Hand-over note after the visit to the city's public buildings department

They run libraries, clinics and a bus hall, and want an autonomous robot that sweeps and vacuums dry hard floors at night and between visitors. Evening cleaners are hard to find. They buy by open tender: 200 machines a year. Their own technicians will maintain them for ten years, so spares and repair time are scored.

What they need:
- Sweep at least 500 mm wide in one pass, and leave no more than 50 mm along the skirting boards.
- Hold 2 litres of litter (up to 4 kg if it is grit) and 2 litres of fine dust. Fine dust must not blow back into the room.
- Work 8 hours on a charge, drawing 160 W on average.
- Fit within 700 mm in width, length and height when stowed, for gaps between seats and under counters. Weigh no more than 105 kg, for the van's tail lift.
- Cross 10 mm door sills and climb 8 degree ramps. It must never creep on a ramp, even with a dead battery.
- Drive at 0.7 m/s at most among visitors, and stop from that within 0.8 m, ramps included.
- Staff must be able to push it by hand and read its messages while they do. The push bar takes 250 N.
- Cleaners empty it and clear hair from the brushes with nothing but a door key.
- Use the docks they already own: 29.4 V, 25 A, two contacts on the centre line, 124 and 146 mm above the floor.
- Comply with IEC 63327, with an emergency stop to ISO 13850.

The tender ceiling is €15,000 each, so we should aim for a works cost near €5,500.

We'd build it ourselves. We have sheet metal, welding, machining, printing, plastics forming and coating in house, and regular suppliers for castings, forgings, mouldings, extrusions, rubber, springs, electronics and drives.

The designer's answer:

**What ramps and a full shift ask**

At the 105 kg limit plus 4 kg of grit, an 8 degree ramp pulls with 109 x 9.81 x 0.139 = 149 N. On 140 mm wheels that is 5.2 N m each. Eight hours at 160 W take 1,280 Wh. The dock's 29.4 V suits seven lithium-ion groups in series. At 25.9 V, 50 Ah would give 1,295 Wh. But the robot shuts down with 5% left, so it needs 1,280 / 0.95 = 1,347 Wh, and ageing takes its share. Fourteen cells of 5 Ah to a group make 70 Ah and 1,813 Wh, which is enough until a quarter is lost. The 98 cells, 21.7 mm thick and 71 long, lie across the pack in four layers of at most 30, so they fit its 316 x 132 x 146 mm.

**Reaching the skirting board**

One full-width roller is the simplest sweeper. But bearings, coupling and belt drive need about 64 mm beyond a roller's end, and the brief allows a 50 mm strip. So two side brushes, 222 mm across their tips, feed two short rollers. The brushes lean 6 degrees forward, so that only their front edges sweep, inward.

The rollers are 226 mm long and 70 mm in diameter. They turn against each other and throw litter up and back into a bin. The front one has bristles, the rear one a microfibre sleeve for fine dust. A fan draws air from the bin through a fleece bag and a HEPA panel.

Each roller has a 60 W motor and a 3:1 toothed belt, for 0.55 N m at the roller. The power budget of 15 W at 1,000 rpm needs 0.14 N m. The side brushes have worm gearmotors of 0.6 N m, and their 5 W at 150 rpm need at most 0.32 N m.

**Drive that holds without current**

Geared motors inboard of the wheels would take the room of the brush deck. Hub motors leave it free, and 5.5 N m rated covers the 5.2. Rolling adds about 0.5 at that limit, which the motor's 16 N m peak takes on a short ramp. A spring-applied brake of 8 N m in each hub holds the ramp with a dead battery. A relay also shorts the motor phases through resistors when the stop circuit drops out, so slowing needs no supply.

Three castors and two rigid wheels would leave the drive wheels hanging at the foot of a ramp, by 13.4 mm. Each hub therefore sits on a steel trailing arm, pivoted 86 mm ahead of the axle, which drops 17 mm. Driving forward presses the tyre down.

**A brush deck that rides over sills**

The deck weighs about 10 kg and must lift for transit. Vertical slides would stand in the dust, so it hangs on two parallel links, 100 mm long. A self-locking 500 N screw actuator lifts some 100 N. Its upper pin sits in slots, so a sill can push the deck up by 14 mm without the motor.

The links are only 38 mm apart, so play matters. Their lugs are reamed in line after welding, 0.03 mm over the pin. About 0.18 mm of play remains across both links and tips the deck 0.3 degrees nose up.

**Hair cleared with a door key**

Rollers fixed in the deck would mean working under the machine. Instead they sit in a cassette just ahead of the bin. With the deck down, the rear door open and the bin out, a hand lifts the catch and draws the cassette out. Two captive thumb screws free one side, and the rollers slide off. Sprung cones couple the drive again when it is pushed home.

A screw under each side brush would ask for a hex key. Instead, four fingers under the disc's hub snap over a grooved stud on the shaft's end, and a pull by hand frees the disc.

**Seeing all round, and a bar that folds**

A lidar on top would be shadowed by the screen and the bar. It looks out instead through a 37 mm slot between the lower body and an upper deck on four posts. One post is a tube that carries every cable to the upper deck.

A fixed push bar at working height breaks the 700 mm limit. This one lies on the top deck and swings up 120 degrees, to 882 mm above the floor. The screen sits at the arm's front end, so raising the arm turns it toward whoever pushes. At 250 N the 367 mm arm gives 92 N m, which puts 3.3 kN on a steel stop 28 mm from the hinge, or 2.4 kN on the locking pin. The 13 kg battery lies in the nose as a counterweight.

**What €5,500 and 200 a year decide**

The two large shells could be injection moulded, but tools of that size would be spread over only 200 pieces a year. They are vacuum formed in ABS on simple tools and routed, which asks for draft and large rounds. The side skins are 3 mm aluminium, laser-cut and rolled at the rear corner.

The frame is laser-cut S235, 8 mm in the base and 4 mm in the walls. Tabs and slots locate it for welding, which saves jigs. Round pieces are turned or sawn from bar or tube. Guides, rails and camera seats, with undercuts and odd curves, are printed in PA12 without tools. Mouldings remain where thin walls, clips or pegs suit them: hub caps, brush discs, dust box, belt guards, corner bezels, service pockets, the screen's bezel and the upper deck's chin. The chin is half a metre wide, so its tool is the first to question on cost.

Motors, castors, bearings, actuator, fan, sensors and computer are bought, so the technicians can order them by type. Ten years of supply have still to be agreed.

**Stop circuit and cables**

The stop button and key switch open two channels, each holding one of two contactors in series. The control board checks both before every start. Hub cables leave through the hollow axles, are clipped to the frame, and flex between axle and clip. The screen's lead runs inside the arm and keeps a loop for its swing. The dock contacts sit behind a diode and are dead unless a charger feeds them.

**Order of assembly and service**

The welded frame takes the bin's rails, castors, suspension and wheels first. The brush deck is built on the bench, offered from below and pinned. Air path, electrics and battery follow, then cassette, bin, door, front shell, side skins and lid, and last the upper deck, the handle and the top plate.

For a battery change the front shell comes off and two screws free the pack, which slides forward. The board and wheel driver are then reached through hatches behind it. A release switch behind the rear door lifts the brakes, so that a robot that has shut down can be pushed.

**Check against the brief**

- Sweeping width: met, 558 mm with the deck 5 mm down and its play included. Between each side brush's reach and the rollers, a strip about 4 mm wide relies on litter being swept inward.
- Strip at the wall: to be tested. With the deck 8 mm down the brushes reach about 299 mm from the middle, and the hub caps stand at 300. The rest is steering accuracy.
- Litter and dust: met, 2.4 litres level with the bin's sill and a 2.5 litre bag. Filtering to be tested.
- 8 hours at 160 W: met, 1,813 x 0.95 / 160 = 10.8 hours with a new pack, and 8.1 once it has lost a quarter. At the estimated draw of 149 W, which is to be tested, a new one lasts 11.6. How soon a quarter is lost is to be tested too.
- Size: met, 616 x 574 x 627 mm over brush tips, chin, dock contacts and stop button. The castors' new places make it some 650 mm long over their turned wheels, 327 mm ahead of the drive axle and 324 behind, before their margins.
- Mass: met, 93.5 kg.
- Ramp: met on torque. With a full bin it takes 4.7 N m a wheel, and about 0.5 more for rolling, of 5.5 rated. The 16 N m peak covers an error in that guess on a short ramp. Tyre grip to be tested.
- Holding: met on torque at rest, 8 N m against 4.7. Tyre grip is to be tested here too. Missed while it is pushed: with the release switch turned nothing holds it, and the driver too keeps the brakes lifted while the arm is raised, so they must lift for pushing only while a hand grips a sprung lever on the bar. The lever's place, and how its contacts reach the driver and the release switch, have to be worked out.
- Speed and stopping: the limit is set in the wheel driver. Stopping takes an estimated 0.5 m down the ramp, limited by the tyres. To be tested. With some 200 N on each tyre, of which braking on the trailing arms takes about a third, even 0.8 m needs a grip of over 0.5; if there is less, stronger springs must load them.
- Sills: to be tested. The deck floats 14 mm and the bin clears the floor by 17. At work the deck's side walls and belt guards hang only 6 mm above the floor, so they must ride up a sill on their round fronts.
- Push bar: strong enough for 250 N, about 110 MPa in the bar with all of it at one end, and 135 in the hinge's stop. How far the 3 mm lid lifts under the front post when the bar is pulled is to be tested. Stability is missed. Pulled backward against a sill, the robot can tip at 917 N x 0.136 m / 0.882 m = 141 N. Rear castors some 105 mm further back would cure that and still fit in 700 mm, but the longer tail would swing wider in every turn. Pushed forward against a sill it can tip too, at about 210 N. So the rear castors must go there, and the front one forward by 250 N x 0.882 m / 917 N - 0.199 m = 0.041 m, each with a margin to be worked out within 700 mm. The drive wheels then hang over 18 mm at a ramp's foot, so their arms must drop further. The base plate must also reach forward under the front castor's bolts, where the lower camera sits now, so that camera must move up. The plate must reach back as well, since the rear castors' new pivots lie about 30 mm behind the side skins.
- Reading while pushing: to be tested. The raised screen faces whoever pushes, but upside down, so software must turn the picture when the arm is raised.
- Door key only: met for bin, dust bag, rollers and side brushes. Two thumb screws behind the door open the bag's box. A side brush's disc is pulled off by hand with the deck up: it must come down 29 mm, and 55 are free under its hub. The snap's hold is to be tested.
- Docks: met, contacts at 124 and 146 mm. The rear castors' new place puts their wheels up to 55 mm behind the contacts, so these must move back too.
- IEC 63327 and ISO 13850: to be tested. The stop button still lacks the yellow ground that ISO 13850 asks for.
- Repair time: not shown. A battery change undoes 16 screws, six of them in the lid, of which four lie inside the 37 mm slot. The times for this and other common repairs have to be measured.
- Cost: not costed. A priced parts list must be set against the €5,500 before release. Formed shells, tabbed laser-cut steel, printed small parts and standard drives serve it.

One more weak spot: with every motor at its peak the supply reaches 69 A on a 70 A fuse. Either the control must keep the peaks apart, or the fuse must be rated anew together with its leads and contactors.

The changes called for above aren't in the model below yet. Next:

1. Castors, base plate, arms, lower camera and dock contacts: hold up release.
2. Brake lever: holds up release.
3. Fuse or peak currents, and the stop button's yellow ground: hold up release.
4. Priced parts list: holds up release.

design.py (build123d, millimetres) builds the pieces and their assembly, and ends with product, the parts list, where each made piece names the folder of its shop programs. Its other words: bodies: what moves as one, the first standing still; joins: how the copies of a body hold; joints: a tree, each at 0 in the pose drawn; stops: copies that meet at the end of a range; loops: pins that close a linkage; couples: gears, screws, belts and cables; rolls: how it runs on the floor; springs: their two ends; cables: drawn only; order: each copy with the way it comes from, and how far; show: about six seconds of the product at work; along: threaded on before the wire is fixed; bends: pressed aside as the other moves; carries: the load of its use; yearly: how many are made in a year; spec: the ratings, loads, sizes and flows of such a product; drives: what moves each axis. Part 1 of 6:

FILE: design.py
"""Autonomous commercial floor sweeper. It drives toward -y, +x is its left, and the origin is on the floor between the drive wheels."""
import functools
from math import asin, atan2, cos, degrees, pi, radians, sin, sqrt, tan

from build123d import *


# ---- Lower body
WALL = 3
SKIRT_Z, LID_Z, LID_T, LID_GAP = 86, 377, 3, 0.2
NOSE_Y, NOSE_R, NOSE_TURN, CHEEK_R = -286, 340, 20, 228
SIDE_HEADING, SIDE_L = 88.5, 131        # the flat sides open rearward, which is the front shell's draft
TAIL_R, TAIL_TURN = 185, 81.5
SEAM_Y, SEAM_GAP = -38, 0.6
BULGE_IN, BULGE_OUT_Y, BULGE_ROOT = (200, -258), -186, (100, -264)
BULGE_Z, BULGE_SLOPE, BULGE_R, BULGE_EDGE, BROW_R = 238, 22, 12, 6, 22
CHIN_Y, CHIN_R, CHIN_Z, CHIN_SLOPE = -306, 420, 102, 30
ARCH_R, ARCH_Z = 75, 75
BEZEL_W, BEZEL_H, BEZEL_Z, BEZEL_PROUD, BEZEL_DEPTH = 68, 78, 130, 6, 14
BEZEL_WINDOW, LENS_UP, SENSOR_SCREWS = (54, 62), 5, 15
CAMERA, CAMERA_SCREWS, CAMERA_SUNK = (82, 15, 18), 22.5, 1.5
CAMERA_Z, CAMERA_WINDOW, CAMERA_WINDOW_DEPTH = 117, (88, 21), 9
SONAR_Z, SONAR_PITCH, SONAR_D = 324, 26, 20
SIDE_SCREWS_FRONT = [(-48, z) for z in (143, 188, 234, 293)]
SKIN_HOLE = 3.8         # takes up the scatter of the welded frame
SIDE_SCREWS_REAR = [(y, z) for y in (0, 50) for z in (174, 234)]
PANEL_Y, PANEL_Z, PANEL_T = -126, 220, 1.5
HATCH = (-114, -62, 150, 212, 6)        # under each side panel, for the fuse
COVER_Y, COVER_Z, COVER = 12, 290, (98, 62, 5.5)
POCKET, POCKET_SCREWS, PANEL_HOLE = (68, 46, 26), 41, 22.3      # IEC 60947-5-1 panel hole
LIGHT_Z, LIGHT, LIGHT_HEADING = 320, (140, 48, 4), 135
LIDAR_Y, LIDAR_D, LIDAR_H, LIDAR_BASE, LIDAR_SCREWS = -205, 70, 22, 76, 32
LIDAR_FOOT = 14                         # under the lid
BLOCK, BLOCK_HOLE, GLUE = (14, 15, 12), 8, 0.1
RIM_HEADINGS, SEAM_SCREW_Y, RIM_HOLE = ((12, 45, 86.5), (125, 158)), -17, 5
FLANGE_SCREW, NOSE_HOLE_AT = (198, -46), (13, -268)
DOWEL_PRESS = 0.02
DOOR_X, DOOR_PIVOT, DOOR_PIN, DOOR_RIB_T, DOOR_OPEN = 113, (102, 250), 5, 5, 106
DOOR_TONGUE, BAY_HEADING = (-70, -10), 162
LOCK_AT, LOCK_D, LOCK_CAM_Z = (-92, 335), 19, -15.2
ELECTRODE, ELECTRODE_Z, ELECTRODE_PITCH, ELECTRODE_SCREWS, ELECTRODE_BLOCK_T, BACKING_T = (120, 14, 4), 135, 22, 45, 6, 2
SLEEVE, TERMINAL_T = (7, 8), 0.8

# ---- Frame
BASE_Z, BASE_T, BASE_NOSE, BASE_SHOULDER_Y = 100, 8, (90, -256), -166
BASE_TOP = BASE_Z + BASE_T
FRAME_X, FRAME_T, FRAME_Y, FLANGE_X = 184, 4, (-150, 165), 234
FRAME_OUT = FRAME_X + FRAME_T
FRONT_WALL_Y, REAR_WALL_Y, BATTERY_Z, TRAY_T = -100, 124, 214, 6
CABLE_WINDOW, CABLE_WINDOW_AT, SIDE_WINDOW, SIDE_WINDOW_AT = (20, 68), (74, 164), (40, 116), (-58, 305)
ELECTRICS_Y, ELECTRICS_Z, ELECTRICS_HATCH = -24, (228, 348), (26, 174)      # board and driver are reached through the front bulkhead, once the pack is out
BELT_WINDOW = (32, 116, 154)            # half its width, its foot and its head
CARRIER_Z, CARRIER_T = (160, 345), 3
LUG_T, LUG_HEEL = 5, 6
TAB, LUG_TAB, LUG_TAB_AT, TAB_DEEP, TAB_PLAY, PILOT_D = 16, 6, 6.5, 2.5, 0.2, 8     # tabs locate the plates for welding; in thick plate they stand in round holes
BATTERY, BATTERY_Y, BATTERY_SCREWS = (316, 132, 146), -168, (168, 42)       # in the nose, where it weighs against the handle
BATTERY_FOOT, BATTERY_TONGUE, BATTERY_TONGUE_X = 3, (40, 10), 120

# ---- Running gear
WHEEL_D, TYRE_IN, TYRE_W = 140, 234, 38
AXLE_Z = WHEEL_D / 2
AXLE_D, AXLE_FLATS, HUB_BOSS_D = 14, 12, 40
CAP_RIM_R, CAP_FLAT_R, CAP_BOSS_R, CAP_H, CAP_GAP = 66, 52, 30, 28, 0.5
HUB_STACK = (8.5, 30.5)                 # 22 mm of iron, for 5.5 N m
BRAKE_MAGNET_D, BRAKE_MAGNET_Z, BRAKE_PLATE_T, BRAKE_PLAY = 58, (12.5, 31), 3, 0.1      # the magnet lies in the stator's bore
BRAKE_LINING, BRAKE_DISC_Z = (70, 92), (38.5, 41.5)     # two faces, for 8 N m
DRUM_D, DRUM_H, DRUM_WALL = (47, 102), 11, 2.5          # the rotor's room for the brake, under the hub cap
ARM_X, ARM_T, ARM_PIVOT_Y, ARM_TOP, ARM_ENDS = 212, 12, -86, 86, (-118, 56)     # trailing, so that forward drive presses the tyre down
ARM_MID = ARM_X + ARM_T / 2
BOSS_D, BOSS_X, ARM_PIN = 20, (192, 232), 10
SPRING_Y, SPRING_D, SPRING_WIRE, SPRING_COILS, SPRING_FREE, SEAT_T = 20, 28, 2.6, 10, 121, 3     # 2.8 N/mm, 140 N as fitted, 200 N at the tyre
SPRING_L = CARRIER_Z[0] - SEAT_T - ARM_TOP
BUMP, DROOP, BUFFER_H = -4.4, 11.4, 3   # 17 mm down: the foot of an 8 degree ramp takes 13.4
FRONT_CASTOR_Y, FRONT_TRAIL, FRONT_WHEEL, FRONT_BOLTS = -220, -24, (75, 21), (38, 26)
REAR_CASTOR, REAR_TRAIL, REAR_WHEEL, REAR_BOLTS = (178, 163), 24, (63, 24), (27, 22)
CASTOR_PLATE_T, FORK_T, FORK_GAPS = 4, 2.5, (50, 26)
WHEEL_BRUSH_AT = (248, 81)
HUB_LEAD_AT, HUB_LEAD_HOLE, HUB_CLIP_AT = (201, -46), 20, (-98, 135)

# ---- Brush deck and its lift but for the side brushes
ROLLER_D, ROLLER_L, ROLLER_PITCH, HOOD_Y = 70, 226, 72, -8
ROLLER_Z = ROLLER_D / 2 + 2             # the side brushes meet the floor first
HOOD_HALF, HOOD_TOP, HOOD_FOOT, HOOD_LIP, HOOD_T, CHEEK_X, CHEEK_T = 78, 108, 20, 20, 3, 150, 4
HOOD_FRONT, HOOD_REAR, HOOD_ROOF = HOOD_Y - HOOD_HALF, HOOD_Y + HOOD_HALF, HOOD_TOP - HOOD_T
MOUTH_X, SILL_Z, STRIP_Z, STRIP_SCREWS, STRIP_T = 101, 84, 26, (-100, 0, 100), 2
FLAP_Z, SKIRT_LIP_Z = 15, 4             # with the deck at work, litter passes under the front flap and the rear skirt wipes the floor
# At work the way widens as it goes: 15 mm under the hood's edge, 17 between the rollers, and 19 over the sill of the bin.
BRUSH_CORE_D, BIN_SILL_Z = 40, 81
DEFLECTOR_T, DEFLECTOR_DROP = 2, 18
CASSETTE_X, CASSETTE_HALF, CASSETTE_FOOT, CASSETTE_EAR = 115, HOOD_HALF - CHEEK_T, 13, (146, 55)
CASSETTE_OUT, CASSETTE_REAR = CASSETTE_X + CHEEK_T, HOOD_Y + CASSETTE_HALF
TIE, TIE_TAPPED, TIE_SCREWS = 12, (16, 19), 70
TIE_Z = SILL_Z - TIE / 2
THUMB_HEAD, GUIDE_PLAY, GUIDE_LEAD, GUIDE_SCREWS, GUIDE_FOOT = (12, 9), 0.3, 5, (132, (-70, 50)), 64
CAPTIVE_WAIST, CAPTIVE_THREAD = (2.8, 10.5), 6
LOCATOR, LOCATOR_AT, LOCATOR_HOLE = (6, 8), (139, 72), 6.3
CATCH_T, CATCH_PLAY, CATCH_LIFT, CATCH_Z, CATCH_GRIP = 3, 0.6, 5, (33.5, 50.5), (100, 20, 15)     # the grip: wide, deep, high
CATCH_SCREW_AT, CATCH_SHOULDER, HORN_X, HORN_Z = (125, 60), (5, 3.3), 134, 44
HOUSING_D, HOUSING_FLANGE, HOUSING_IN, HOUSING_PCD, BEARING = 30, (47, 3.5), 10.5, 39, (10, 26, 8)
RETAINER_D, RETAINER_BORE, RETAINER_T = 45, 23, 0.5     # its bore is the housing shoulder of a 6000 bearing
HOUSING_RIM = 0.4                       # centres the retainer, and stays under the screws' heads
STUB_NOSE, STUB_PIN, STUB_END = (14, 23.5), (4, 24, 15.5), {"drive": 22.5, "idler": 19, "crank": 31.5}
CRANK_NOSE, CRANK_BORE, DOG, DOG_R = (12.5, 9.5), 5.5, (3, 8), 8
CUP_D, CUP_FACE, CUP_DEPTH, CUP_PIN = 30, 24.5, 3.2, (3, 28, 18.7)
CONE_D, CONE_Z, CONE_HUB, CONE_SLOT, CONE_PIN = (20, 28), (-13.5, -4), 18.5, (9.6, 3.4), (3, 18, -6.7)
CONE_TRAVEL, CONE_FLOAT = 3.6, 0.5
CONE_SPRING_D, CONE_SPRING_WIRE, CONE_SPRING_COILS, CONE_SPRING_FREE, CONE_SPRING_L = 5, 0.5, 9, 20, 14     # 4 N as fitted
BELT_PITCH, BELT_TEETH, BELT_CENTRES, BELT_X, BELT_W = 3, (45, 15), 104, 162.5, 9       # HTD 300-3M-9
MOTOR_D, MOTOR_L, MOTOR_SCREWS, MOTOR_SHAFT, MOTOR_FLAT, PULLEY_HUB = 57, 65, 13.5, 6.35, 0.5, (16, 6.5)
GUARD_R, GUARD_H, GUARD_T, GUARD_TOP, GUARD_SCREWS, GUARD_EAR_T, SHUT_OFF = 26, 23, 1.5, BASE_Z - 2, (32, 46), 3, 4
BRUSH_AT, BRUSH_R, BRUSH_TILT, DISC_R, DISC_Z, DISC_HOLES_PCD = (197, -193), 111, 6, 66, 33, 80
DISC_STUD, DISC_GROOVE = (5, 17), (4.2, 11.5, 14)       # the groove: its diameter, and where it begins and ends below the shaft
OUTRIGGER_Z, OUTRIGGER_T, OUTRIGGER_R, OUTRIGGER_BEND, GEAR_SCREWS = 58, 4, 30, 38, 11
MOTOR_CUP_R, MOTOR_CUP_SET = 36, 3      # set back from the brush's axis, so that it rises clear of the front shell
LINK_L, LINK_HALF, LINK_T, LINK_PIN, LINK_HOLES, LINK_Y = 100, 50, 3, 8, (18, 56), -70
LINK_PLAY = 0.03                        # of the pins in their reamed lugs: the links lie close, and their play would tilt the deck
LINK_LEAD = 0.4                         # chamfer behind each groove, which leads the pin's body into lugs and bushes
LUG_GAP = LINK_HALF + 1.3
ACTUATOR_L, ACTUATOR_EYE, ACTUATOR_NECK = 150, 20, 28
# What the deck does: to lift it, to work with new bristles, to follow worn ones and reach a wall, and to ride over a step.
STROKE, WORK, PRESS, FLOAT = 20, 5, 8, 14

# ---- Air path
BIN_HALF, BIN_Y, BIN_Z, BIN_WALL, BIN_R, BIN_DRAFT = 123, (76, 252), (17, 98), 2, 10, 3       # 2.4 L level with the sill and 3 L to the rim, for 2.5 L of litter
BIN_RECESS = (58, 94, 60)               # for the grip of the cassette: half its width, how far back, how high
BIN_LIPS, BIN_STEPS, BIN_DROP = (128.5, 134), (88, 216), 2.5      # the rim's two widths, where each begins, and how much lower it slides than it sits
RAIL_Y, RAIL_X, RAIL_H, RAIL_PAD, RAIL_FLARE, RAIL_SCREWS = (84, 246), (124, 139.5), 13, 8, (5, 14), (134, (100, 150, 200))
PORT_Y, HOSE_BORE, SPIGOT_L, STUB_SCREWS = 197, 38, 14, 30
BOX_HALF, BOX_Z, BOX_DEPTH, BOX_WALL, BOX_EAR = 91, (152, 368), 108, 2.5, 99.5
BOX_MID, PLENUM, FILTER_T = sum(BOX_Z) / 2, 10, 20
MOUTH_SEAL_T, SEAL_RELIEF, SEAL_T, BOX_LID_T, SILENCER_T = 10, 1, 3, 4, 20
FAN_D, FAN_FLANGE, FAN_PCD, FAN_EYE, FAN_RING_T, FAN_GAP, FAN_SPACER_D = 100, 122, 110, 38, 3, 2.5, 7.2

# ---- Upper deck
DECK_Z, CREASE_Z, SHELF_Z, TOP_Z, DECK_T, PLATE_T = 417, 437, 551, 590, 4, 2
DECK_TOP = DECK_Z + DECK_T
DECK_SIDE, DECK_HEADING, DECK_SIDE_L, DECK_TAIL_R = (252, -40), 88, 126, 171
DECK_NOSE = {"chin": (-283, 160), "crease": (-302, 135), "top": (-249, 195)}     # front, and radius of the corner
DECK_DRAFT, CHIN_DRAFT, CHIN_END_Y = 1, 0.8, -42
RAMP_Y, EDGE_R, PLATE_RIM = -39, 5, 2
RAMP_FOOT = RAMP_Y - (TOP_Z - SHELF_Z)
CHANNEL_REAR, CHANNEL_WAIST, CHANNEL_MOUTH = (52, 246), (58, 10), (92, -85)
POSTS, POST_D, CABLE_POST, CABLE_POST_D = [(210, 130), (-210, 130), (57, -112)], 12, (-212, -62), (22, 20, 18)
TOP_SCREWS = [(222, 160), (86, 248), (64, 250), (69, 150), (71, 87), (86, -16), (216, -22)]
SHELF_SCREWS = [(226, -109), (176, -177)]
STOP_AT, KEY_AT, KEY_HOLE = (-226, 67), (-227, 17), 19.3
TOP_WINDOWS = [[(90, 2, 8), (243, 2, 8), (243, 98, 8), (90, 98, 8)], [(88, 122, 8), (222, 122, 8), (196, 178, 40), (150, 218, 40), (88, 232, 8)]]
HINGE_WINDOW, LATCH_WINDOW = (68, 173, 243), (51, 154)
# The upper shell is exact on its outside only, and its wall runs from 2 mm on top to 5 at the rim. It lies on the top frames, and foam pads steady it elsewhere.
SHELL_GAP, SHELL_PAD = 5.5, (40, 12, 8)
CREASE_GAP = 1.2
RIB_X, RIB_T, RIB_NOSE_Y, BRACE_Y, BRACE_Z = 75, 3, -125, 168, 504
UPRIGHT_W = 134
UPRIGHTS = [(RIB_X + RIB_T + UPRIGHT_W / 2, y) for y in (-3, 108)]
VENTS = (-123, -97, -64, -50, -36, 140, 154, 168)
CHIN_SCREWS = [(80, -262), (208, -160)]
CHIN_RELIEF = (0.6, 2, 5)               # over the floor's edge: deep, wide, and where it has run out

# ---- Handle and face
HINGE_Y, HINGE_Z = 205, 576
HINGE_BOLT, HINGE_BOSS_D, HINGE_FLANGE_T, HINGE_STOP, STOP_T, HANDLE_UP = 8, 16, 2.5, 28, 8, 120
FRICTION_WASHER, DISC_SPRING, DISC_SPRINGS = (28, 1.5), (20, 1), 6
HINGE_FOOT, HINGE_SCREWS = (65, 176), (57, (184, 224))
LATCH_AT, LATCH_THREAD, LATCH_PIN, LATCH_STROKE, LATCH_TAB_T = (16, -34), (12, 1.5), 6, 6, 8
HANDLE, HANDLE_SLOPE, HANDLE_TAIL = (80, 30, 2, 4), 3.4, 14     # tube: wide, high, wall, corner
HINGE_GAP = HANDLE[0] / 2 + HINGE_FLANGE_T + FRICTION_WASHER[1]
BAR_REACH, BAR_D, BAR_WALL, BAR_L, GRIP = 367, 22, 1.5, 486, (28, 92)
FACE_W, FACE_H, FACE_T, FACE_LEAN, FACE_FOOT = 288, 171, 32, 10.5, (0, -264, 456)
SCREEN, SCREEN_UP, FACE_WALL, BACK_T = (222, 140), 83, 2.5, 3
LEAD_HOLE, LEAD_X, LEAD_HOLES_Y, LEAD_DROP = 20, -24, (-322, -26), 28      # each hole passes a USB-C plug
POCKET_Z, POCKET_GAP = 453, 4
REST_Y, MODE_Y, MODE_GAP = -110, 135, 2

# ---- Electrics
BOARD, BOARD_AT, BOARD_HOLES, BOARD_GAP = (130, 100, 1.6), (105, 287), (60, 45), 8
PLUGS = {"supply": (-46, -40), "left brush": (-27, -40), "right brush": (-11, -40), "lift": (11, -40), "first contactor": (26, -40), "second contactor": (43, -40),
         "driver": (-46, 42), "bus": (-30, 42), "stop": (-14, 42), "right light": (9, 42), "right corner": (22, 42), "sonar": (37, 42),
         "left light": (58, 26), "left corner": (58, 12), "charger": (58, -5), "lift position": (58, -22),
         "front roller": (20, 8), "rear roller": (31, 8), "fan": (42, 8), "brake": (41, -17)}
DRIVER_AT, DRIVER = (-105, 292), (130, 96, 31)
TERMINALS_AT, TERMINALS = (-133, 178), (92, 56, 25)
CONTACTORS_AT, CONTACTOR = [(112, 165), (160, 165)], (68, 44, 45)
RELAY_AT, RELAY = (-122, REAR_CASTOR[1]), (96, 35, 40)      # between the tips of the castor's screws
RELEASE_AT, RELEASE, RELEASE_LEAD_X = (-88, 214), (68, 44, 38), -124
DIODE_AT, DIODE = (112, 185), (70, 40, 22)
FUSE_AT, FUSE = (-88, 189), (70, 24, 30)
COMPUTER_AT, COMPUTER = (0, 70), (128, 160, 50)
CONVERTER_AT, CONVERTER = (-130, -110), (94, 74, 32)
RADIO_AT, RADIO = (145, 52), (104, 70, 26)
SPEAKER_AT, SPEAKER = (145, -110), (74, 54, 26)
LEAD_CLIP_EYE, DOOR_CLIPS_AT, SCREEN_CLIP_AT = 11, (215, (222, 240)), (106, 520)
EAR, EAR_T = 10, 4                      # the mounting ears of all these

DRAFT = 1                               # of the mouldings
ROOT_R, RIB_ROOT_R = 1.2, 0.6           # their inside corners: half a wall, and a quarter at ribs and pegs

X, Y, Z = Vector(1, 0, 0), Vector(0, 1, 0), Vector(0, 0, 1)
UP = (Align.CENTER, Align.CENTER, Align.MIN)
DOWN = (Align.CENTER, Align.CENTER, Align.MAX)
CUT = Mode.SUBTRACT
SIDES = (1, -1)
CLEAR = {3: 3.4, 4: 4.5, 5: 5.5, 6: 6.6}     # ISO 273 medium


# ======================================================================== outlines and common features
def chain(start, heading, moves):
    """Arcs (centre, radius, first heading, last heading) of a path of straights (a length) and left turns (radius, angle)."""
    here, arcs = Vector(start), []
    for move in moves:
        if isinstance(move, tuple):
            radius, angle = move
            arcs.append((here - outward(heading) * radius, radius, heading, heading + angle))
            heading += angle
            here = arcs[-1][0] + outward(heading) * radius
        else:
            here += outward(heading + 90) * move
    return arcs


def outward(heading):
    return Vector(sin(radians(heading)), -cos(radians(heading)))


def on_arc(arc, heading, inset=0):
    return arc[0] + outward(heading) * (arc[1] - inset)


def plan(arcs, inset=0, z=0):
    """The face inside a left half of arcs and its mirror image; straights close the gaps."""
    spans = [[on_arc(a, h, inset) + Z * z for h in (a[2], (a[2] + a[3]) / 2, a[3])] for a in arcs]
    other = [[Vector(-p.X, p.Y, p.Z) for p in s[::-1]] for s in spans[::-1]]
    spans = [[other[-1][0], spans[0][0], spans[0][2]], *spans[1:], *other[:-1]]
    edges = []
    for span, following in zip(spans, spans[1:] + spans[:1]):
        edges.append(Edge.make_three_point_arc(*span))
        if (following[0] - span[2]).length > 1e-4:
            edges.append(Edge.make_line(span[2], following[0]))
    return Face(Wire(edges))


def deck_arcs(front, corner):
    """Outline of the upper deck: three arcs from the nose to the side, a straight and the tail."""
    turns = [(0, 20), (20, 70), (70, DECK_HEADING)]
    a, b, c = (outward(last) - outward(first) for first, last in turns)
    rest = Vector(DECK_SIDE) - Vector(0, front) - b * corner
    nose, flank = rest.cross(c).Z / a.cross(c).Z, a.cross(rest).Z / a.cross(c).Z
    bends = [(r, last - first) for r, (first, last) in zip((nose, corner, flank), turns)]
    return chain((0, front), 0, [*bends, DECK_SIDE_L, (DECK_TAIL_R, 180 - DECK_HEADING)])


def outline(points, plane=Plane.XY):
    """A face through corners (u, v) or (u, v, radius)."""
    corners, spans, edges = [Vector(p[0], p[1]) for p in points], [], []
    for k, (p, here) in enumerate(zip(points, corners)):
        a, b = (corners[k - 1] - here).normalized(), (corners[(k + 1) % len(points)] - here).normalized()
        radius, half = p[2] if len(p) > 2 else 0, radians(a.get_angle(b) / 2)
        spans.append([here + a * radius / tan(half), here + (a + b).normalized() * (radius / sin(half) - radius), here + b * radius / tan(half)] if radius else [here])
    for span, following in zip(spans, spans[1:] + spans[:1]):
        if len(span) > 1:
            edges.append(Edge.make_three_point_arc(*span))
        if (following[0] - span[-1]).length > 1e-4:
            edges.append(Edge.make_line(span[-1], following[0]))
    face = Face(Wire(edges))
    return (face if face.normal_at().Z > 0 else -face).transform_shape(plane.reverse_transform)


def both(points):
    """A left half of corners and its mirror image."""
    return [*points, *[(-p[0], *p[1:]) for p in points[::-1] if p[0]]]


def block(xs, ys, zs, mode=Mode.ADD):
    (x0, x1), (y0, y1), (z0, z1) = sorted(xs), sorted(ys), sorted(zs)
    with Locations((x0, y0, z0)):
        Box(x1 - x0, y1 - y0, z1 - z0, align=Align.MIN, mode=mode)


def frame_at(at, way, x_dir=None):
    return Location(Plane(origin=at, z_dir=way, x_dir=x_dir))


def pegs(places, d, z0, z1, mode=Mode.ADD):
    """Cylinders along the z of each place."""
    with Locations(*places):
        with Locations((0, 0, min(z0, z1))):
            Cylinder(d / 2, abs(z1 - z0), align=UP, mode=mode)


def bores(places, d, z0, z1):
    pegs(places, d, z0, z1, CUT)


def turned(profile, mode=Mode.ADD):
    """Revolves corners (radius, z) about z."""
    revolve(outline(profile, Plane.XZ), Axis.Z, mode=mode)


def slab(points, plane, start, end, mode=Mode.ADD):
    """Extrudes corners on a plane between two offsets."""
    extrude(outline(points, plane.offset(start)), end - start, dir=plane.z_dir, mode=mode)


def rounded(u0, u1, v0, v1, r):
    return [(u0, v0, r), (u1, v0, r), (u1, v1, r), (u0, v1, r)]


def centred(w, h, r):
    return rounded(-w / 2, w / 2, -h / 2, h / 2, r)


def stadium(w, h, plane, start, end, mode=Mode.ADD):
    with BuildSketch(plane.offset(start)) as sketch:
        SlotOverall(w, h)
    extrude(sketch.sketch, end - start, dir=plane.z_dir, mode=mode)


def ruled(*faces):
    return Solid.make_loft([f.outer_wire() for f in faces], ruled=True)


def drafted(corners, wide_z, narrow_z, mode=Mode.ADD, degrees_=DRAFT):
    """A moulded prism: rounded corners (u0, u1, v0, v1, r) at one height, drawn in by the draft toward the other."""
    k = abs(narrow_z - wide_z) * tan(radians(degrees_))
    u0, u1, v0, v1, r = corners
    add(ruled(outline(rounded(*corners), Plane.XY.offset(wide_z)), outline(rounded(u0 + k, u1 - k, v0 + k, v1 - k, r - k), Plane.XY.offset(narrow_z))), mode=mode)


def about(w, h, r, inset=0, v=0):
    return inset - w / 2, w / 2 - inset, v + inset - h / 2, v + h / 2 - inset, r - inset


def bosses(places, d, root, tip):
    """Moulded pegs, d across at the tip."""
    with Locations(*each(places, [frame_at((0, 0, tip), Z * (root - tip))])):
        Cone(d / 2, d / 2 + abs(root - tip) * tan(radians(DRAFT)), abs(root - tip), align=UP)


def folded(points, t, r=None):
    """Corners of a bent sheet's section: one face runs through the points, and the metal lies to its left."""
    r, here = r or t, [Vector(p) for p in points]
    ways = [(b - a).normalized() for a, b in zip(here, here[1:])]
    near, far = [], []
    for p, a, b in zip(here, ways[:1] + ways, ways + ways[-1:]):
        q, turn = p + Z.cross(a + b) * (t / (1 + a.dot(b))), a.cross(b).Z
        radii = (0, 0) if abs(turn) < 1e-9 else (r + t, r) if turn > 0 else (r, r + t)
        near.append((p.X, p.Y, radii[0]))
        far.append((q.X, q.Y, radii[1]))
    return near + far[::-1]


def creases(part, above):
    """The proud and the hollow sharp edges that reach above a height."""
    proud, hollow = [], []
    for edge in part.edges().filter_by(lambda e: e.bounding_box().max.Z > above):
        middle = edge.position_at(0.5)
        normals = [f.normal_at(middle) for f in part.faces() if edge in f.edges()]
        if len(normals) == 2 and normals[0].get_angle(normals[1]) > 3:
            (hollow if part.is_inside(middle + (normals[0] - normals[1]).normalized() * 0.3) else proud).append(edge)
    return proud, hollow


def countersinks(places, d):
    """Clearance holes with the seat of an ISO 10642 head, from z = 0 of each place downward."""
    bores(places, CLEAR[d], -10, 0)
    with Locations(*places):
        Cone(0, 1.12 * d, 1.12 * d, align=DOWN, mode=CUT)


def oblong(halves, z=0):
    return [Pos(a * halves[0], b * halves[1], z) for a in SIDES for b in SIDES]


def square(half, z=0):
    return oblong((half, half), z)


def ring(pcd, count, first=0, z=0):
    return [Rot(0, 0, first + 360 * k / count) * Pos(pcd / 2, 0, z) for k in range(count)]


def pair(half, z=0):
    return [Pos(s * half, 0, z) for s in SIDES]


def each(frames, places):
    return [f * p for f in frames for p in places]


def mirrored(points):
    return [(s * p[0], *p[1:]) for s in SIDES for p in points]


def level(points, z, way=Z):
    return [frame_at((x, y, z), way, X) for x, y in points]


def wall_at(y):
    """A plane across the robot, for sketches in x and z; its offsets run toward the nose."""
    return Plane(origin=(0, y, 0), x_dir=X, z_dir=-Y)


def across(x, y=0, z=0):
    """For a plate drawn in y and z of the robot."""
    return frame_at((x, y, z), X, Y)


def tab_at(at, way, normal):
    """The root of a tab that points along a way, on a plate whose thickness runs along the normal."""
    return frame_at(at, normal, normal.cross(way))


def tabs(places, t, wide=TAB):
    with Locations(*places):
        Box(wide, TAB_DEEP, t, align=(Align.CENTER, Align.MAX, Align.MIN))


def slots(places, t, through, wide=TAB):
    with Locations(*each(places, [Pos(0, 0, t / 2)])):
        Box(wide + 2 * TAB_PLAY, through, t + 2 * TAB_PLAY, align=(Align.CENTER, Align.MAX, Align.CENTER), mode=CUT)


def pilots(places, t, through):
    """Round holes for narrow tabs, where a slot would be too fine for the laser."""
    bores(each(places, [frame_at((0, 0, t / 2), -Y)]), PILOT_D, 0, through)


def right_hand(part):
    with BuildPart() as other:
        add(part.mirror(Plane.YZ))
    return other.part


# ======================================================================== places
BODY = chain((0, NOSE_Y), 0, [(NOSE_R, NOSE_TURN), (CHEEK_R, SIDE_HEADING - NOSE_TURN), SIDE_L, (TAIL_R, TAIL_TURN)])
SIDE_START = on_arc(BODY[1], SIDE_HEADING)


def side_x(y, inset=0):
    return SIDE_START.X + (y - SIDE_START.Y) / tan(radians(SIDE_HEADING)) - inset / sin(radians(SIDE_HEADING))


def on_side(s, y, z, inset=0):
    """A place on the flat of the left (1) or right (-1) side: z points out, y up."""
    out = outward(SIDE_HEADING)
    out = Vector(s * out.X, out.Y)
    return frame_at(Vector(s * side_x(y), y, z) - out * inset, out, Z.cross(out))


def on_facet(s):
    """The middle of a corner sensor's bezel: z points out, y up."""
    a, b = Vector(s * BULGE_IN[0], BULGE_IN[1]), Vector(s * side_x(BULGE_OUT_Y), BULGE_OUT_Y)
    out = ((b - a) * s).normalized().cross(Z)
    return frame_at(a + (b - a) * 0.47 + Z * BEZEL_Z, out, Z.cross(out))


CHIN_OUT = Vector(0, -cos(radians(CHIN_SLOPE)), sin(radians(CHIN_SLOPE)))
LOW_CAMERA = frame_at((0, CHIN_Y + (CAMERA_Z - CHIN_Z) * tan(radians(CHIN_SLOPE)), CAMERA_Z), CHIN_OUT, X)
SONARS = [frame_at((0, NOSE_Y, SONAR_Z + s * SONAR_PITCH / 2), -Y, X) for s in SIDES]
FACE = frame_at(FACE_FOOT, (0, -cos(radians(FACE_LEAN)), sin(radians(FACE_LEAN))), X)
TOP_LEAN = atan2(DECK_NOSE["chin"][0] - DECK_NOSE["crease"][0], CREASE_Z - DECK_Z)
TOP_CAMERA = frame_at((0, (DECK_NOSE["chin"][0] + DECK_NOSE["crease"][0]) / 2 + 0.2, (DECK_Z + CREASE_Z) / 2), (0, -cos(TOP_LEAN), -sin(TOP_LEAN)), X)
CAMERAS = [at * Pos(0, 0, -CAMERA_SUNK) for at in (LOW_CAMERA, TOP_CAMERA)]
FACETS = [on_facet(s) for s in SIDES]
COVERS = [on_side(s, COVER_Y, COVER_Z) for s in SIDES]
DOOR_Y = round(on_arc(BODY[2], BODY[2][3]).Y)
DOOR_IN = DOOR_Y - WALL


def on_body(s, heading, z, inset=0):
    """A place on the rounds of the lower body: z points out, y up."""
    arc = next(a for a in BODY if a[2] <= heading <= a[3])
    at, out = on_arc(arc, heading, inset), outward(heading)
    out = Vector(s * out.X, out.Y)
    return frame_at((s * at.X, at.Y, z), out, Z.cross(out))


def on_door(x, z):
    return frame_at((x, DOOR_Y, z), Y, -X)


def on_wall(x, z):
    return frame_at((x, FRONT_WALL_Y, z), -Y, X)


def on_electrics(x, z):
    return frame_at((x, ELECTRICS_Y, z), -Y, X)


def ears(size):
    """The two screws of a case with mounting ears."""
    return pair(size[0] / 2 - EAR / 2, EAR_T)


FRONT_BLOCKS = [on_body(s, h, LID_Z, WALL) * Rot(-90, 0, 0) for s in SIDES for h in RIM_HEADINGS[0]]
REAR_BLOCKS = [at * Rot(-90, 0, 0) for s in SIDES for at in (on_side(s, SEAM_SCREW_Y, LID_Z, WALL), *[on_body(s, h, LID_Z, WALL) for h in RIM_HEADINGS[1]])]
FOOT_BLOCKS = [on_body(s, h, BASE_TOP, WALL) * Rot(-90, 0, 0) * Rot(0, 180, 0) for s in SIDES for h in (118, 158)]
BLOCKS = FRONT_BLOCKS + REAR_BLOCKS + FOOT_BLOCKS
RIM_SCREWS = each(FRONT_BLOCKS + REAR_BLOCKS, [Pos(0, BLOCK_HOLE, LID_T)])
FOOT_SCREWS = each(FOOT_BLOCKS, [Pos(0, BLOCK_HOLE, BASE_T)])
LID_SCREWS = level(mirrored([(212, y) for y in (-125, 85)]), LID_Z + LID_T)
FLANGE_SCREWS = level(mirrored([FLANGE_SCREW]), LID_Z + LID_T)
LIDAR = Pos(0, LIDAR_Y, LID_Z)
LIDAR_HOLES = each([LIDAR], square(LIDAR_SCREWS, LID_T))
SHELL_SCREWS = [on_side(s, y, z) for s in SIDES for y, z in SIDE_SCREWS_FRONT if z > PANEL_Z]
PANEL_SCREWS = [on_side(s, y, z, -PANEL_T) for s in SIDES for y, z in SIDE_SCREWS_FRONT if z < PANEL_Z]
SKIN_SCREWS = [on_side(s, y, z) for s in SIDES for y, z in SIDE_SCREWS_REAR]
LIGHTS = [on_body(s, LIGHT_HEADING, LIGHT_Z) for s in SIDES]
ELECTRODES = [on_door(0, ELECTRODE_Z + s * ELECTRODE_PITCH / 2) * Pos(0, 0, ELECTRODE_BLOCK_T + 1) for s in SIDES]
ELECTRODE_HOLES = each(ELECTRODES, pair(ELECTRODE_SCREWS))

HUBS = [frame_at((s * TYRE_IN, 0, AXLE_Z), X * s, Y) for s in SIDES]
PIVOTS = [frame_at((s * BOSS_X[0], ARM_PIVOT_Y, AXLE_Z), X * s, Y) for s in SIDES]
BOSS_L = BOSS_X[1] - BOSS_X[0]
ARM_SPAN = BOSS_L + 2.6 + 2 * LUG_T
ARM_PINS = each(PIVOTS, [Pos(0, 0, BOSS_L / 2)])
ARM_LUGS = [frame_at((at.position.X + s * (ARM_SPAN / 2 - LUG_T), ARM_PIVOT_Y, BASE_Z), X * s, -Y * s) for at in ARM_PINS for s in SIDES]
FRONT_CASTOR = Pos(0, FRONT_CASTOR_Y, BASE_Z)
REAR_CASTORS = [Pos(*p, BASE_Z - BASE_T) for p in mirrored([REAR_CASTOR])]
UNDER = Rot(180, 0, 0)
FRONT_CASTOR_SCREWS = each(each([FRONT_CASTOR], oblong(FRONT_BOLTS, -CASTOR_PLATE_T)), [UNDER])
REAR_CASTOR_SCREWS = each(each(REAR_CASTORS, oblong(REAR_BOLTS, -CASTOR_PLATE_T)), [UNDER])
WHEEL_BRUSHES = [Pos(*p, BASE_TOP) for p in mirrored([WHEEL_BRUSH_AT])]
WHEEL_BRUSH_SCREWS = each(WHEEL_BRUSHES, pair(5, 6))
RAIL_HOLES = level(mirrored([(RAIL_SCREWS[0], y) for y in RAIL_SCREWS[1]]), BASE_Z - 9, -Z)

SIDE_TABS = [tab_at((s * FRAME_X, y, BASE_TOP), -Z, X * s) for s in SIDES for y in (-132, 108)]
FRONT_TABS, REAR_TABS = ([tab_at((s * FRAME_X, y, z), X * s, Y) for s in SIDES for z in (128, 345)] for y in (FRONT_WALL_Y, REAR_WALL_Y))
SHELF_TABS = [tab_at((s * FRAME_X, FRONT_WALL_Y - 25, BATTERY_Z - TRAY_T), X * s, Z) for s in SIDES]
ELECTRICS_TABS = [tab_at((s * FRAME_X, ELECTRICS_Y, z), X * s, Y) for s in SIDES for z in (ELECTRICS_Z[0] + 20, ELECTRICS_Z[1] - 20)]
SIDE_WINDOWS = [frame_at((s * FRAME_OUT, *SIDE_WINDOW_AT), X * s, Y) for s in SIDES]
CARRIER_TABS = [tab_at((FRAME_OUT, 14, z), -X, Z) for z in (CARRIER_Z[0], CARRIER_Z[1] - CARRIER_T)]
HOOD_TABS = [tab_at((s * CHEEK_X, HOOD_Y + k * 50, HOOD_ROOF), X * s, Z) for s in SIDES for k in SIDES]
LUG_TABS = pair(LUG_TAB_AT)
LIFT_TABS = each([Pos(LUG_HEEL, 0)], LUG_TABS)

# The own x of a cheek, or of a side of the cassette, runs away from the roller that it drives, y up from the floor and z outward. The left ones drive the front roller.
CHEEKS, CASSETTE_SIDES = ([frame_at((s * x, HOOD_Y - s * ROLLER_PITCH / 2, 0), X * s, Y * s) for s in SIDES] for x in (CHEEK_X, CASSETTE_X))
ROLLER_ENDS = [Pos(u, ROLLER_Z, CHEEK_T) for u in (0, ROLLER_PITCH)]
HOUSINGS = each(CASSETTE_SIDES, ROLLER_ENDS[:1]) + each(CASSETTE_SIDES[::-1], ROLLER_ENDS[1:]) + each(CHEEKS, ROLLER_ENDS[:1])      # drive stubs, idler stubs, cranks
TIE_HOLES = [Pos(ROLLER_PITCH / 2 + s * (CASSETTE_HALF - TIE / 2), TIE_Z) for s in SIDES]
TIES = [frame_at((0, HOOD_Y + s * (CASSETTE_HALF - TIE / 2), TIE_Z), Y, X) for s in SIDES]
WALL_HOLES = each(TIES[:1], pair(TIE_SCREWS, TIE / 2 + CHEEK_T))
REAR_LOCATORS = [frame_at((s * LOCATOR_AT[0], CASSETTE_REAR, LOCATOR_AT[1]), Y) for s in SIDES]
FRONT_LOCATORS = each(TIES[1:], [at * UNDER for at in pair(TIE_SCREWS, -TIE / 2)])
CATCH_SCREWS = [frame_at((s * CATCH_SCREW_AT[0], HOOD_REAR, CATCH_SCREW_AT[1]), Y, Z) for s in SIDES]
GUIDE_HOLES = level(mirrored([(GUIDE_SCREWS[0], y) for y in GUIDE_SCREWS[1]]), HOOD_ROOF)
HOUSING_HOLES = ring(HOUSING_PCD, 3, 90, HOUSING_FLANGE[1])
BEARING_Z = HOUSING_FLANGE[1] - 2 * BEARING[2]
MOTOR_ON_CHEEK = Pos(0, ROLLER_Z + BELT_CENTRES)
ROLLER_MOTORS = each(CHEEKS, [MOTOR_ON_CHEEK])
GUARD_HOLES = [Pos(s * GUARD_SCREWS[0], GUARD_SCREWS[1]) for s in SIDES]
HOOD_FACES = [frame_at((0, HOOD_Y - s * HOOD_HALF, STRIP_Z), -Y * s, X * s) for s in SIDES]
STRIP_HOLES = [Pos(u, 0) for u in STRIP_SCREWS]
BRUSHES = [Pos(s * BRUSH_AT[0], BRUSH_AT[1], BRUSH_R * sin(radians(BRUSH_TILT)) + 0.2) * Rot(BRUSH_TILT, 0, 0) for s in SIDES]
GEARMOTORS = [at * Pos(0, 0, OUTRIGGER_Z + OUTRIGGER_T) * Rot(0, 0, turn) for at, turn in zip(BRUSHES, (0, 180))]
KNEE = (BRUSHES[0] * Pos(0, OUTRIGGER_BEND, OUTRIGGER_Z)).position
OUTRIGGER_TABS = [tab_at((s * (CHEEK_X - 15), HOOD_FRONT, KNEE.Z), Y, Z) for s in SIDES]

LINK_FRAME_Y = LINK_Y - LINK_L
LINKS = [Pos(0, LINK_FRAME_Y, BASE_TOP + h) for h in LINK_HOLES]
FRAME_PINS = [frame_at((0, LINK_FRAME_Y, BASE_TOP + h), X, Y) for h in LINK_HOLES]
DECK_PINS = [frame_at((0, LINK_Y, HOOD_TOP + h), X, Y) for h in LINK_HOLES]
ROD_PIN = DECK_PINS[1]
ACTUATOR_PIN = Pos(0, 0, ACTUATOR_L) * ROD_PIN
LINK_SPAN, ACTUATOR_SPAN = 2 * (LUG_GAP + LUG_T), ACTUATOR_EYE + 1 + 2 * LUG_T
LIFT_LUGS, DECK_LUGS = ([across(x, y, z) for x in (LUG_GAP, -LUG_GAP - LUG_T)] for y, z in ((LINK_FRAME_Y, BASE_TOP), (LINK_Y, HOOD_TOP)))
ACTUATOR_LUGS = [frame_at((x, FRONT_WALL_Y + FRAME_T, ACTUATOR_PIN.position.Z), -X, Z) for x in (ACTUATOR_SPAN / 2, LUG_T - ACTUATOR_SPAN / 2)]

BOX = frame_at((0, REAR_WALL_Y + FRAME_T, BOX_MID), Y, -X)
FAN = frame_at((0, REAR_WALL_Y - FAN_GAP, BOX_MID), -Y, X)
FAN_HOLES = ring(FAN_PCD, 4, 45)
PORT = Pos(0, PORT_Y, BASE_TOP)
BATTERY_HOLES = level(mirrored([(BATTERY_SCREWS[0], BATTERY_Y - BATTERY_SCREWS[1])]), BATTERY_Z + BATTERY_FOOT)

# The handle's own y runs rearward along the arm from the hinge.
HINGE = frame_at((0, HINGE_Y, HINGE_Z), X, Y)
HANDLE_AT = Pos(0, HINGE_Y, HINGE_Z) * Rot(-HANDLE_SLOPE, 0, 0)
BAR = HANDLE_AT * frame_at((0, -BAR_REACH, 0), X, Y)
FACE_BACK = FACE * Pos(0, 0, -FACE_T)
HANDLE_L = (FACE_BACK.position - HINGE.position).dot(Plane(FACE).z_dir) / -Plane(HANDLE_AT).y_dir.dot(Plane(FACE).z_dir)
HANDLE_MITRE = FACE_LEAN - HANDLE_SLOPE
HANDLE_ON_BACK = (FACE_BACK.inverse() * HANDLE_AT * Pos(0, -HANDLE_L)).position.Y
BACK_HOLES = [Pos(s * (FACE_W / 2 - 9), v) for s in SIDES for v in (18, 78, 138)]       # a driver passes under the bar
FACE_LEAD = Pos(LEAD_X, HANDLE_ON_BACK - LEAD_DROP)
ARM_LEADS = [Pos(LEAD_X, y, -HANDLE[1] / 2) * UNDER for y in LEAD_HOLES_Y]
LATCH = across(HANDLE[0] / 2 - LATCH_TAB_T, *LATCH_AT)
LATCH_HOLE = (HANDLE_AT * Rot(-HANDLE_UP, 0, 0) * LATCH).position
FOOT_Z = BRACE_Z + STOP_T
HINGE_HOLES = level(mirrored([(HINGE_SCREWS[0], y) for y in HINGE_SCREWS[1]]), FOOT_Z + STOP_T)
SCREEN_HOLES = [Pos(a * (SCREEN[0] / 2 + 12), SCREEN_UP + b * 45) for a in SIDES for b in SIDES]
TOP_HOLES = level(mirrored(TOP_SCREWS), TOP_Z + PLATE_T)
SHELF_HOLES = level(mirrored(SHELF_SCREWS), SHELF_Z + PLATE_T)
CHIN_HOLES = level(mirrored(CHIN_SCREWS), DECK_TOP + WALL)

BOARD_PLACE = on_electrics(*BOARD_AT) * Pos(0, 0, BOARD_GAP)
BOARD_POSTS = [Pos(k * BOARD_HOLES[0], s * BOARD_HOLES[1]) for k in (-1, 0, 1) for s in SIDES]

TERMINAL_WAYS, CONTACTOR_WAYS = [Pos(x, y) for y in (-16, 16) for x in range(-25, 26, 10)], square(12)
FUSE_PLACES = [frame_at((s * FRAME_OUT, *FUSE_AT), X * s, Z) for s in SIDES]
CONTACTORS = [on_wall(*at) * Rot(0, 0, 90) for at in CONTACTORS_AT]
WALL_SCREWS = each([on_wall(*TERMINALS_AT)], ears(TERMINALS)) + each(CONTACTORS, ears(CONTACTOR))
DRIVER_SCREWS = each([on_electrics(*DRIVER_AT)], ears(DRIVER))
FUSE_SCREWS = each(FUSE_PLACES, ears(FUSE))
BASE_SCREWS = [Pos(*at, BASE_TOP) * p for at, size in ((RELAY_AT, RELAY), (RELEASE_AT, RELEASE), (DIODE_AT, DIODE)) for p in ears(size)]
DECK_SCREWS = [Pos(*at, DECK_TOP) * p for at, size in ((COMPUTER_AT, COMPUTER), (CONVERTER_AT, CONVERTER), (RADIO_AT, RADIO), (SPEAKER_AT, SPEAKER)) for p in ears(size)]


# ======================================================================== formed shells
def brows(form):
    """The proud edges of the two bulges that are still sharp."""
    return ShapeList(creases(form, BULGE_Z - 60)[0]).filter_by(lambda e: e.center().Z < BULGE_Z and e.center().Y < SIDE_START.Y)


@functools.cache
def front_form(inset, low, high, back):
    """The solid inside the front shell's face (inset 0) or inside its wall, from low to high and back to y = back."""
    lean, reach, slope = tan(radians(BULGE_SLOPE)), 60, tan(radians(CHIN_SLOPE))
    root = BULGE_Z - inset / cos(radians(BULGE_SLOPE))
    with BuildPart() as bulges:
        with BuildSketch(Plane.XY.offset(low)):
            corners = [(*BULGE_ROOT, 0), (*BULGE_IN, 0), (side_x(BULGE_OUT_Y), BULGE_OUT_Y, BULGE_R), (side_x(0), 0)]
            add(outline(both(corners)))
            if inset:
                offset(amount=-inset)
        extrude(amount=high - low)
        shoulder = ruled(plan(BODY, -reach, root - reach * lean), plan(BODY, 20, root + 20 * lean))
        add(shoulder.fuse(Solid.extrude(plan(BODY, -reach, root - reach * lean), -Z * root)), mode=Mode.INTERSECT)
    with BuildPart() as chin:
        radius, knee = CHIN_R - inset, CHIN_Z - inset * tan(radians(CHIN_SLOPE / 2))
        with Locations((0, CHIN_Y + CHIN_R, 0)):
            add(Solid.revolve(outline([(0, low), (radius, low), (radius, knee, 12 - inset), (radius - 60 * slope, knee + 60), (0, knee + 60)], Plane.XZ), 360, Axis.Z).rotate(Axis.Z, 90))
        block((-BULGE_IN[0] + 2, BULGE_IN[0] - 2), (CHIN_Y - 1, -200), (low, high), Mode.INTERSECT)
    with BuildPart() as form:
        extrude(plan(BODY, inset, low), high - low, dir=Z)
        add(bulges.part)
        block((-300, 300), (back, 300), (low - 1, high + 1), CUT)
        fillet(brows(form.part).filter_by(lambda e: abs(e.center().X) < BULGE_IN[0] - BULGE_R), BROW_R - inset)
        fillet(brows(form.part), BULGE_EDGE - inset)
        add(chin.part)
    return form.part


def make_front_shell():
    with BuildPart() as shell:
        add(front_form(0, SKIRT_Z, LID_Z - LID_GAP, SEAM_Y))
        add(front_form(WALL, SKIRT_Z - 5, LID_Z + 5, SEAM_Y + 5), mode=CUT)
        bores([frame_at((0, 0, ARCH_Z), X)], 2 * ARCH_R, -300, 300)
        slab(rounded(*HATCH), Plane.YZ, -300, 300, CUT)
        for at in FACETS:
            slab(centred(*BEZEL_WINDOW, 5), Plane(at), -8, 2, CUT)
        stadium(*CAMERA_WINDOW, Plane(LOW_CAMERA), -CAMERA_WINDOW_DEPTH, 2, CUT)
        bores(SONARS, SONAR_D + 0.5, -6, 2)
        bores([on_side(s, y, z) for s in SIDES for y, z in SIDE_SCREWS_FRONT], SKIN_HOLE, -6, 2)
    return shell.part


def deck_section(z, inset=0):
    """The upper shell's outline at a height: the nose leans back, sides and tail have their draft."""
    share = (z - CREASE_Z) / (TOP_Z - CREASE_Z)
    front, corner = (a + (b - a) * share for a, b in zip(DECK_NOSE["crease"], DECK_NOSE["top"]))
    return plan(deck_arcs(front, corner), inset + (z - DECK_Z) * tan(radians(DECK_DRAFT)), z)


def channel_section(z):
    grow = (z - SHELF_Z) * tan(radians(3))
    corners = [(CHANNEL_MOUTH[0] + grow * 1.1, CHANNEL_MOUTH[1]), (CHANNEL_WAIST[0] + grow, CHANNEL_WAIST[1], 150 - grow), (CHANNEL_REAR[0] + grow, CHANNEL_REAR[1] + grow, 6 + grow)]
    return outline(both(corners), Plane.XY.offset(z))


def pocket_section(z, grow=0):
    half = FACE_W / 2 + POCKET_GAP + grow + (z - POCKET_Z) * tan(radians(2))
    back = FACE_FOOT[1] + (FACE_T + POCKET_GAP + grow) / cos(radians(FACE_LEAN)) + (z - FACE_FOOT[2]) * tan(radians(FACE_LEAN))
    return outline(both([(half, -330), (half, back, 6 + grow)]), Plane.XY.offset(z))


@functools.cache
def upper_form(low):
    """The solid inside the upper shell's face."""
    with BuildPart() as form:
        add(ruled(deck_section(low), deck_section(TOP_Z)))
        slab([(-330, SHELF_Z), (RAMP_FOOT, SHELF_Z), (RAMP_Y + 10, TOP_Z + 10), (-330, TOP_Z + 10)], Plane.YZ, -300, 300, CUT)
        add(ruled(channel_section(SHELF_Z), channel_section(TOP_Z + 5)), mode=CUT)
        add(ruled(pocket_section(POCKET_Z), pocket_section(SHELF_Z + 5)), mode=CUT)
        proud, hollow = creases(form.part, low + 1)
        fillet(proud + hollow, EDGE_R)
    return form.part


def make_upper_shell():
    with BuildPart() as shell:
        add(upper_form(DECK_Z - 10))
        offset(amount=-WALL, openings=shell.faces().sort_by(Axis.Z)[0])
        block((-300, 300), (-330, 300), (DECK_Z - 11, DECK_Z), CUT)
        block((-300, 300), (-330, CHIN_END_Y + CREASE_GAP), (DECK_Z - 1, CREASE_Z + CREASE_GAP), CUT)
        for corners in shell_windows():
            slab(corners, Plane.XY, SHELF_Z - 6, TOP_Z + 1, CUT)
        bores(TOP_HOLES + SHELF_HOLES, 5.5, -8, 0)
        bores(level([(0, REST_Y)], SHELF_Z), CLEAR[5], -6, 1)
        bores(level([(0, MODE_Y)], SHELF_Z), 12.5, -6, 1)
    return shell.part


def shell_windows():
    """Service openings under the top plate, and the opening that the handle's hinge is lowered through."""
    (half, front, rear), (narrow, nose) = HINGE_WINDOW, LATCH_WINDOW
    return [*([(s * x, y, r) for x, y, r in w] for w in TOP_WINDOWS for s in SIDES), both([(narrow, nose, 7), (narrow, front, 3), (half, front, 7), (half, rear, 7)])]


# ======================================================================== welded frame
def make_base_plate():
    nose_x, nose_y = BASE_NOSE
    well, pocket, room = TYRE_IN - 4, ARM_MID - SPRING_D / 2 - 3, SPRING_D / 2 + 5
    with BuildPart() as plate:
        slab(both([(nose_x, nose_y, 10), (nose_x, BASE_SHOULDER_Y, 8), (252, BASE_SHOULDER_Y, 10), (252, -72, 5), (well, -72, 5), (well, SPRING_Y - room, 3),
                   (pocket, SPRING_Y - room, 8), (pocket, SPRING_Y + room, 8), (well, SPRING_Y + room, 3), (well, 72, 3), (262, 72, 3), (270, 270)]), Plane.XY, BASE_Z, BASE_TOP)
        extrude(plan(BODY, WALL + 1.5, BASE_Z), BASE_T, dir=Z, mode=Mode.INTERSECT)
        pegs([DOOR_PIVOT], 13, BASE_Z, BASE_TOP)
        slab(rounded(*DOOR_TONGUE, 245, DOOR_IN, 3), Plane.XY, BASE_Z, BASE_TOP)      # the shut door bears here
        slab(rounded(-FRAME_X + 3, FRAME_X - 3, HOOD_FRONT - 7, BIN_Y[0] + 1, 3), Plane.XY, BASE_Z, BASE_TOP, CUT)
        bores([PORT], HOSE_BORE - 4, -BASE_T, 0)
        bores(mirrored([HUB_LEAD_AT]), HUB_LEAD_HOLE, BASE_Z, BASE_TOP)
        for x, y in mirrored([(159, 100)]):
            stadium(36, 14, Plane(Pos(x, y)), BASE_Z, BASE_TOP, CUT)       # exhaust
        pilots(SIDE_TABS, FRAME_T, BASE_T)
        pilots(each(LIFT_LUGS, LIFT_TABS) + each(ARM_LUGS, LUG_TABS), LUG_T, BASE_T)
        bores(FRONT_CASTOR_SCREWS + REAR_CASTOR_SCREWS, 6, -22, 0)
        bores(RAIL_HOLES + WHEEL_BRUSH_SCREWS + BASE_SCREWS + each([PORT], pair(STUB_SCREWS)), 4, -20, 0)
        bores(FOOT_SCREWS, CLEAR[4], -BASE_T, 0)
        bores([DOOR_PIVOT], DOOR_PIN - DOWEL_PRESS, BASE_Z, BASE_TOP)
    return plate.part


def side_plate(s):
    front, rear = FRAME_Y
    foot, belt, (half, low, high) = REAR_WALL_Y + FRAME_T, HOOD_Y - s * ROLLER_PITCH / 2, BELT_WINDOW
    with BuildPart() as plate:
        slab(folded([(FLANGE_X, LID_Z), (FRAME_X, LID_Z), (FRAME_X, BASE_TOP)], FRAME_T), wall_at(0), -rear, -front)
        slab([(foot, BASE_TOP), (rear, BASE_TOP), (rear, 340), (foot, 290, 20)], Plane.YZ, FRAME_X, FRAME_OUT, CUT)
        for window in ((-138, -108, 150, 190), (belt - half, belt + half, low, high), (70, 110, 150, 330)):      # the second is for the motor's screws and its pulley
            slab(rounded(*window, 8), Plane.YZ, FRAME_X, FRAME_OUT, CUT)
        slab(centred(*SIDE_WINDOW, SIDE_WINDOW[0] / 2), Plane(SIDE_WINDOWS[0]), -FRAME_T, 0, CUT)
        if s < 0:
            bores(DECK_PINS, LINK_PIN + 6, FRAME_X, FRAME_OUT)      # the deck's pins go straight in through these
        tabs(SIDE_TABS[:2], FRAME_T, LUG_TAB)
        slots(FRONT_TABS[:2] + ELECTRICS_TABS[:2] + REAR_TABS[:2], FRAME_T, FRAME_T)
        slots(SHELF_TABS[:1], TRAY_T, FRAME_T)
        slots(CARRIER_TABS, CARRIER_T, FRAME_T)
        bores(LID_SCREWS + FLANGE_SCREWS, 4, -8, 0)
        bores(FUSE_SCREWS[:2], 4, -EAR_T - FRAME_T, 0)
        bores(POSTS[:1], 13, LID_Z - FRAME_T, LID_Z)
        if s < 0:
            bores([(-CABLE_POST[0], CABLE_POST[1])], CABLE_POST_D[0], LID_Z - FRAME_T, LID_Z)
    return plate.part


def make_left_side_plate():
    return side_plate(1)


def make_right_side_plate():
    return right_hand(side_plate(-1))


def make_front_bulkhead():
    wall = wall_at(FRONT_WALL_Y)
    with BuildPart() as plate:
        slab(both([(0, BATTERY_Z - TRAY_T), (LUG_GAP + 2, BATTERY_Z - TRAY_T, 4), (LUG_GAP + 2, BASE_TOP), (FRAME_X, BASE_TOP), (FRAME_X, LID_Z)])[1:], wall, -FRAME_T, 0)
        for at in mirrored([CABLE_WINDOW_AT]):
            slab(centred(*CABLE_WINDOW, CABLE_WINDOW[0] / 2), Plane(on_wall(*at)), -FRAME_T, 0, CUT)
        for s in SIDES:
            slab(rounded(*(s * x for x in ELECTRICS_HATCH), *ELECTRICS_Z, 10), wall, -FRAME_T, 0, CUT)
            slab(centred(BATTERY_TONGUE[0] + 2, BATTERY_FOOT + 2, 1), Plane(on_wall(s * BATTERY_TONGUE_X, BATTERY_Z + BATTERY_FOOT / 2 - 0.5)), -FRAME_T, 0, CUT)
        tabs(FRONT_TABS, FRAME_T)
        slots(each(ACTUATOR_LUGS, LUG_TABS), LUG_T, FRAME_T, LUG_TAB)
        bores(WALL_SCREWS, 4, -EAR_T - FRAME_T, 0)
    return plate.part


def make_electrics_wall():
    wall, (low, high) = wall_at(ELECTRICS_Y), ELECTRICS_Z
    with BuildPart() as plate:
        slab(rounded(-FRAME_X, FRAME_X, low, high, 0), wall, -FRAME_T, 0)
        for x in (BOARD_AT[0], DRIVER_AT[0], 0):      # the fan's air cools both from behind
            slab(centred(88 if x else 60, high - low - 50, 10), Plane(on_electrics(x, (low + high) / 2)), -FRAME_T, 0, CUT)
        tabs(ELECTRICS_TABS, FRAME_T)
        bores(DRIVER_SCREWS, 4, -EAR_T - FRAME_T, 0)
        bores(each([on_electrics(*BOARD_AT)], BOARD_POSTS), 4.2, -FRAME_T, 0)
    return plate.part


def make_rear_bulkhead():
    wall = wall_at(REAR_WALL_Y)
    with BuildPart() as plate:
        slab(rounded(-FRAME_X, FRAME_X, BASE_TOP, LID_Z, 0), wall, -FRAME_T, 0)
        for s in SIDES:
            slab(rounded(s * 118, s * 160, 140, 345, 12), wall, -FRAME_T, 0, CUT)
        bores([BOX], FAN_EYE, -FRAME_T, 0)
        bores(each([BOX], FAN_HOLES), FAN_SPACER_D, -FRAME_T, 0)
        tabs(REAR_TABS, FRAME_T)
    return plate.part
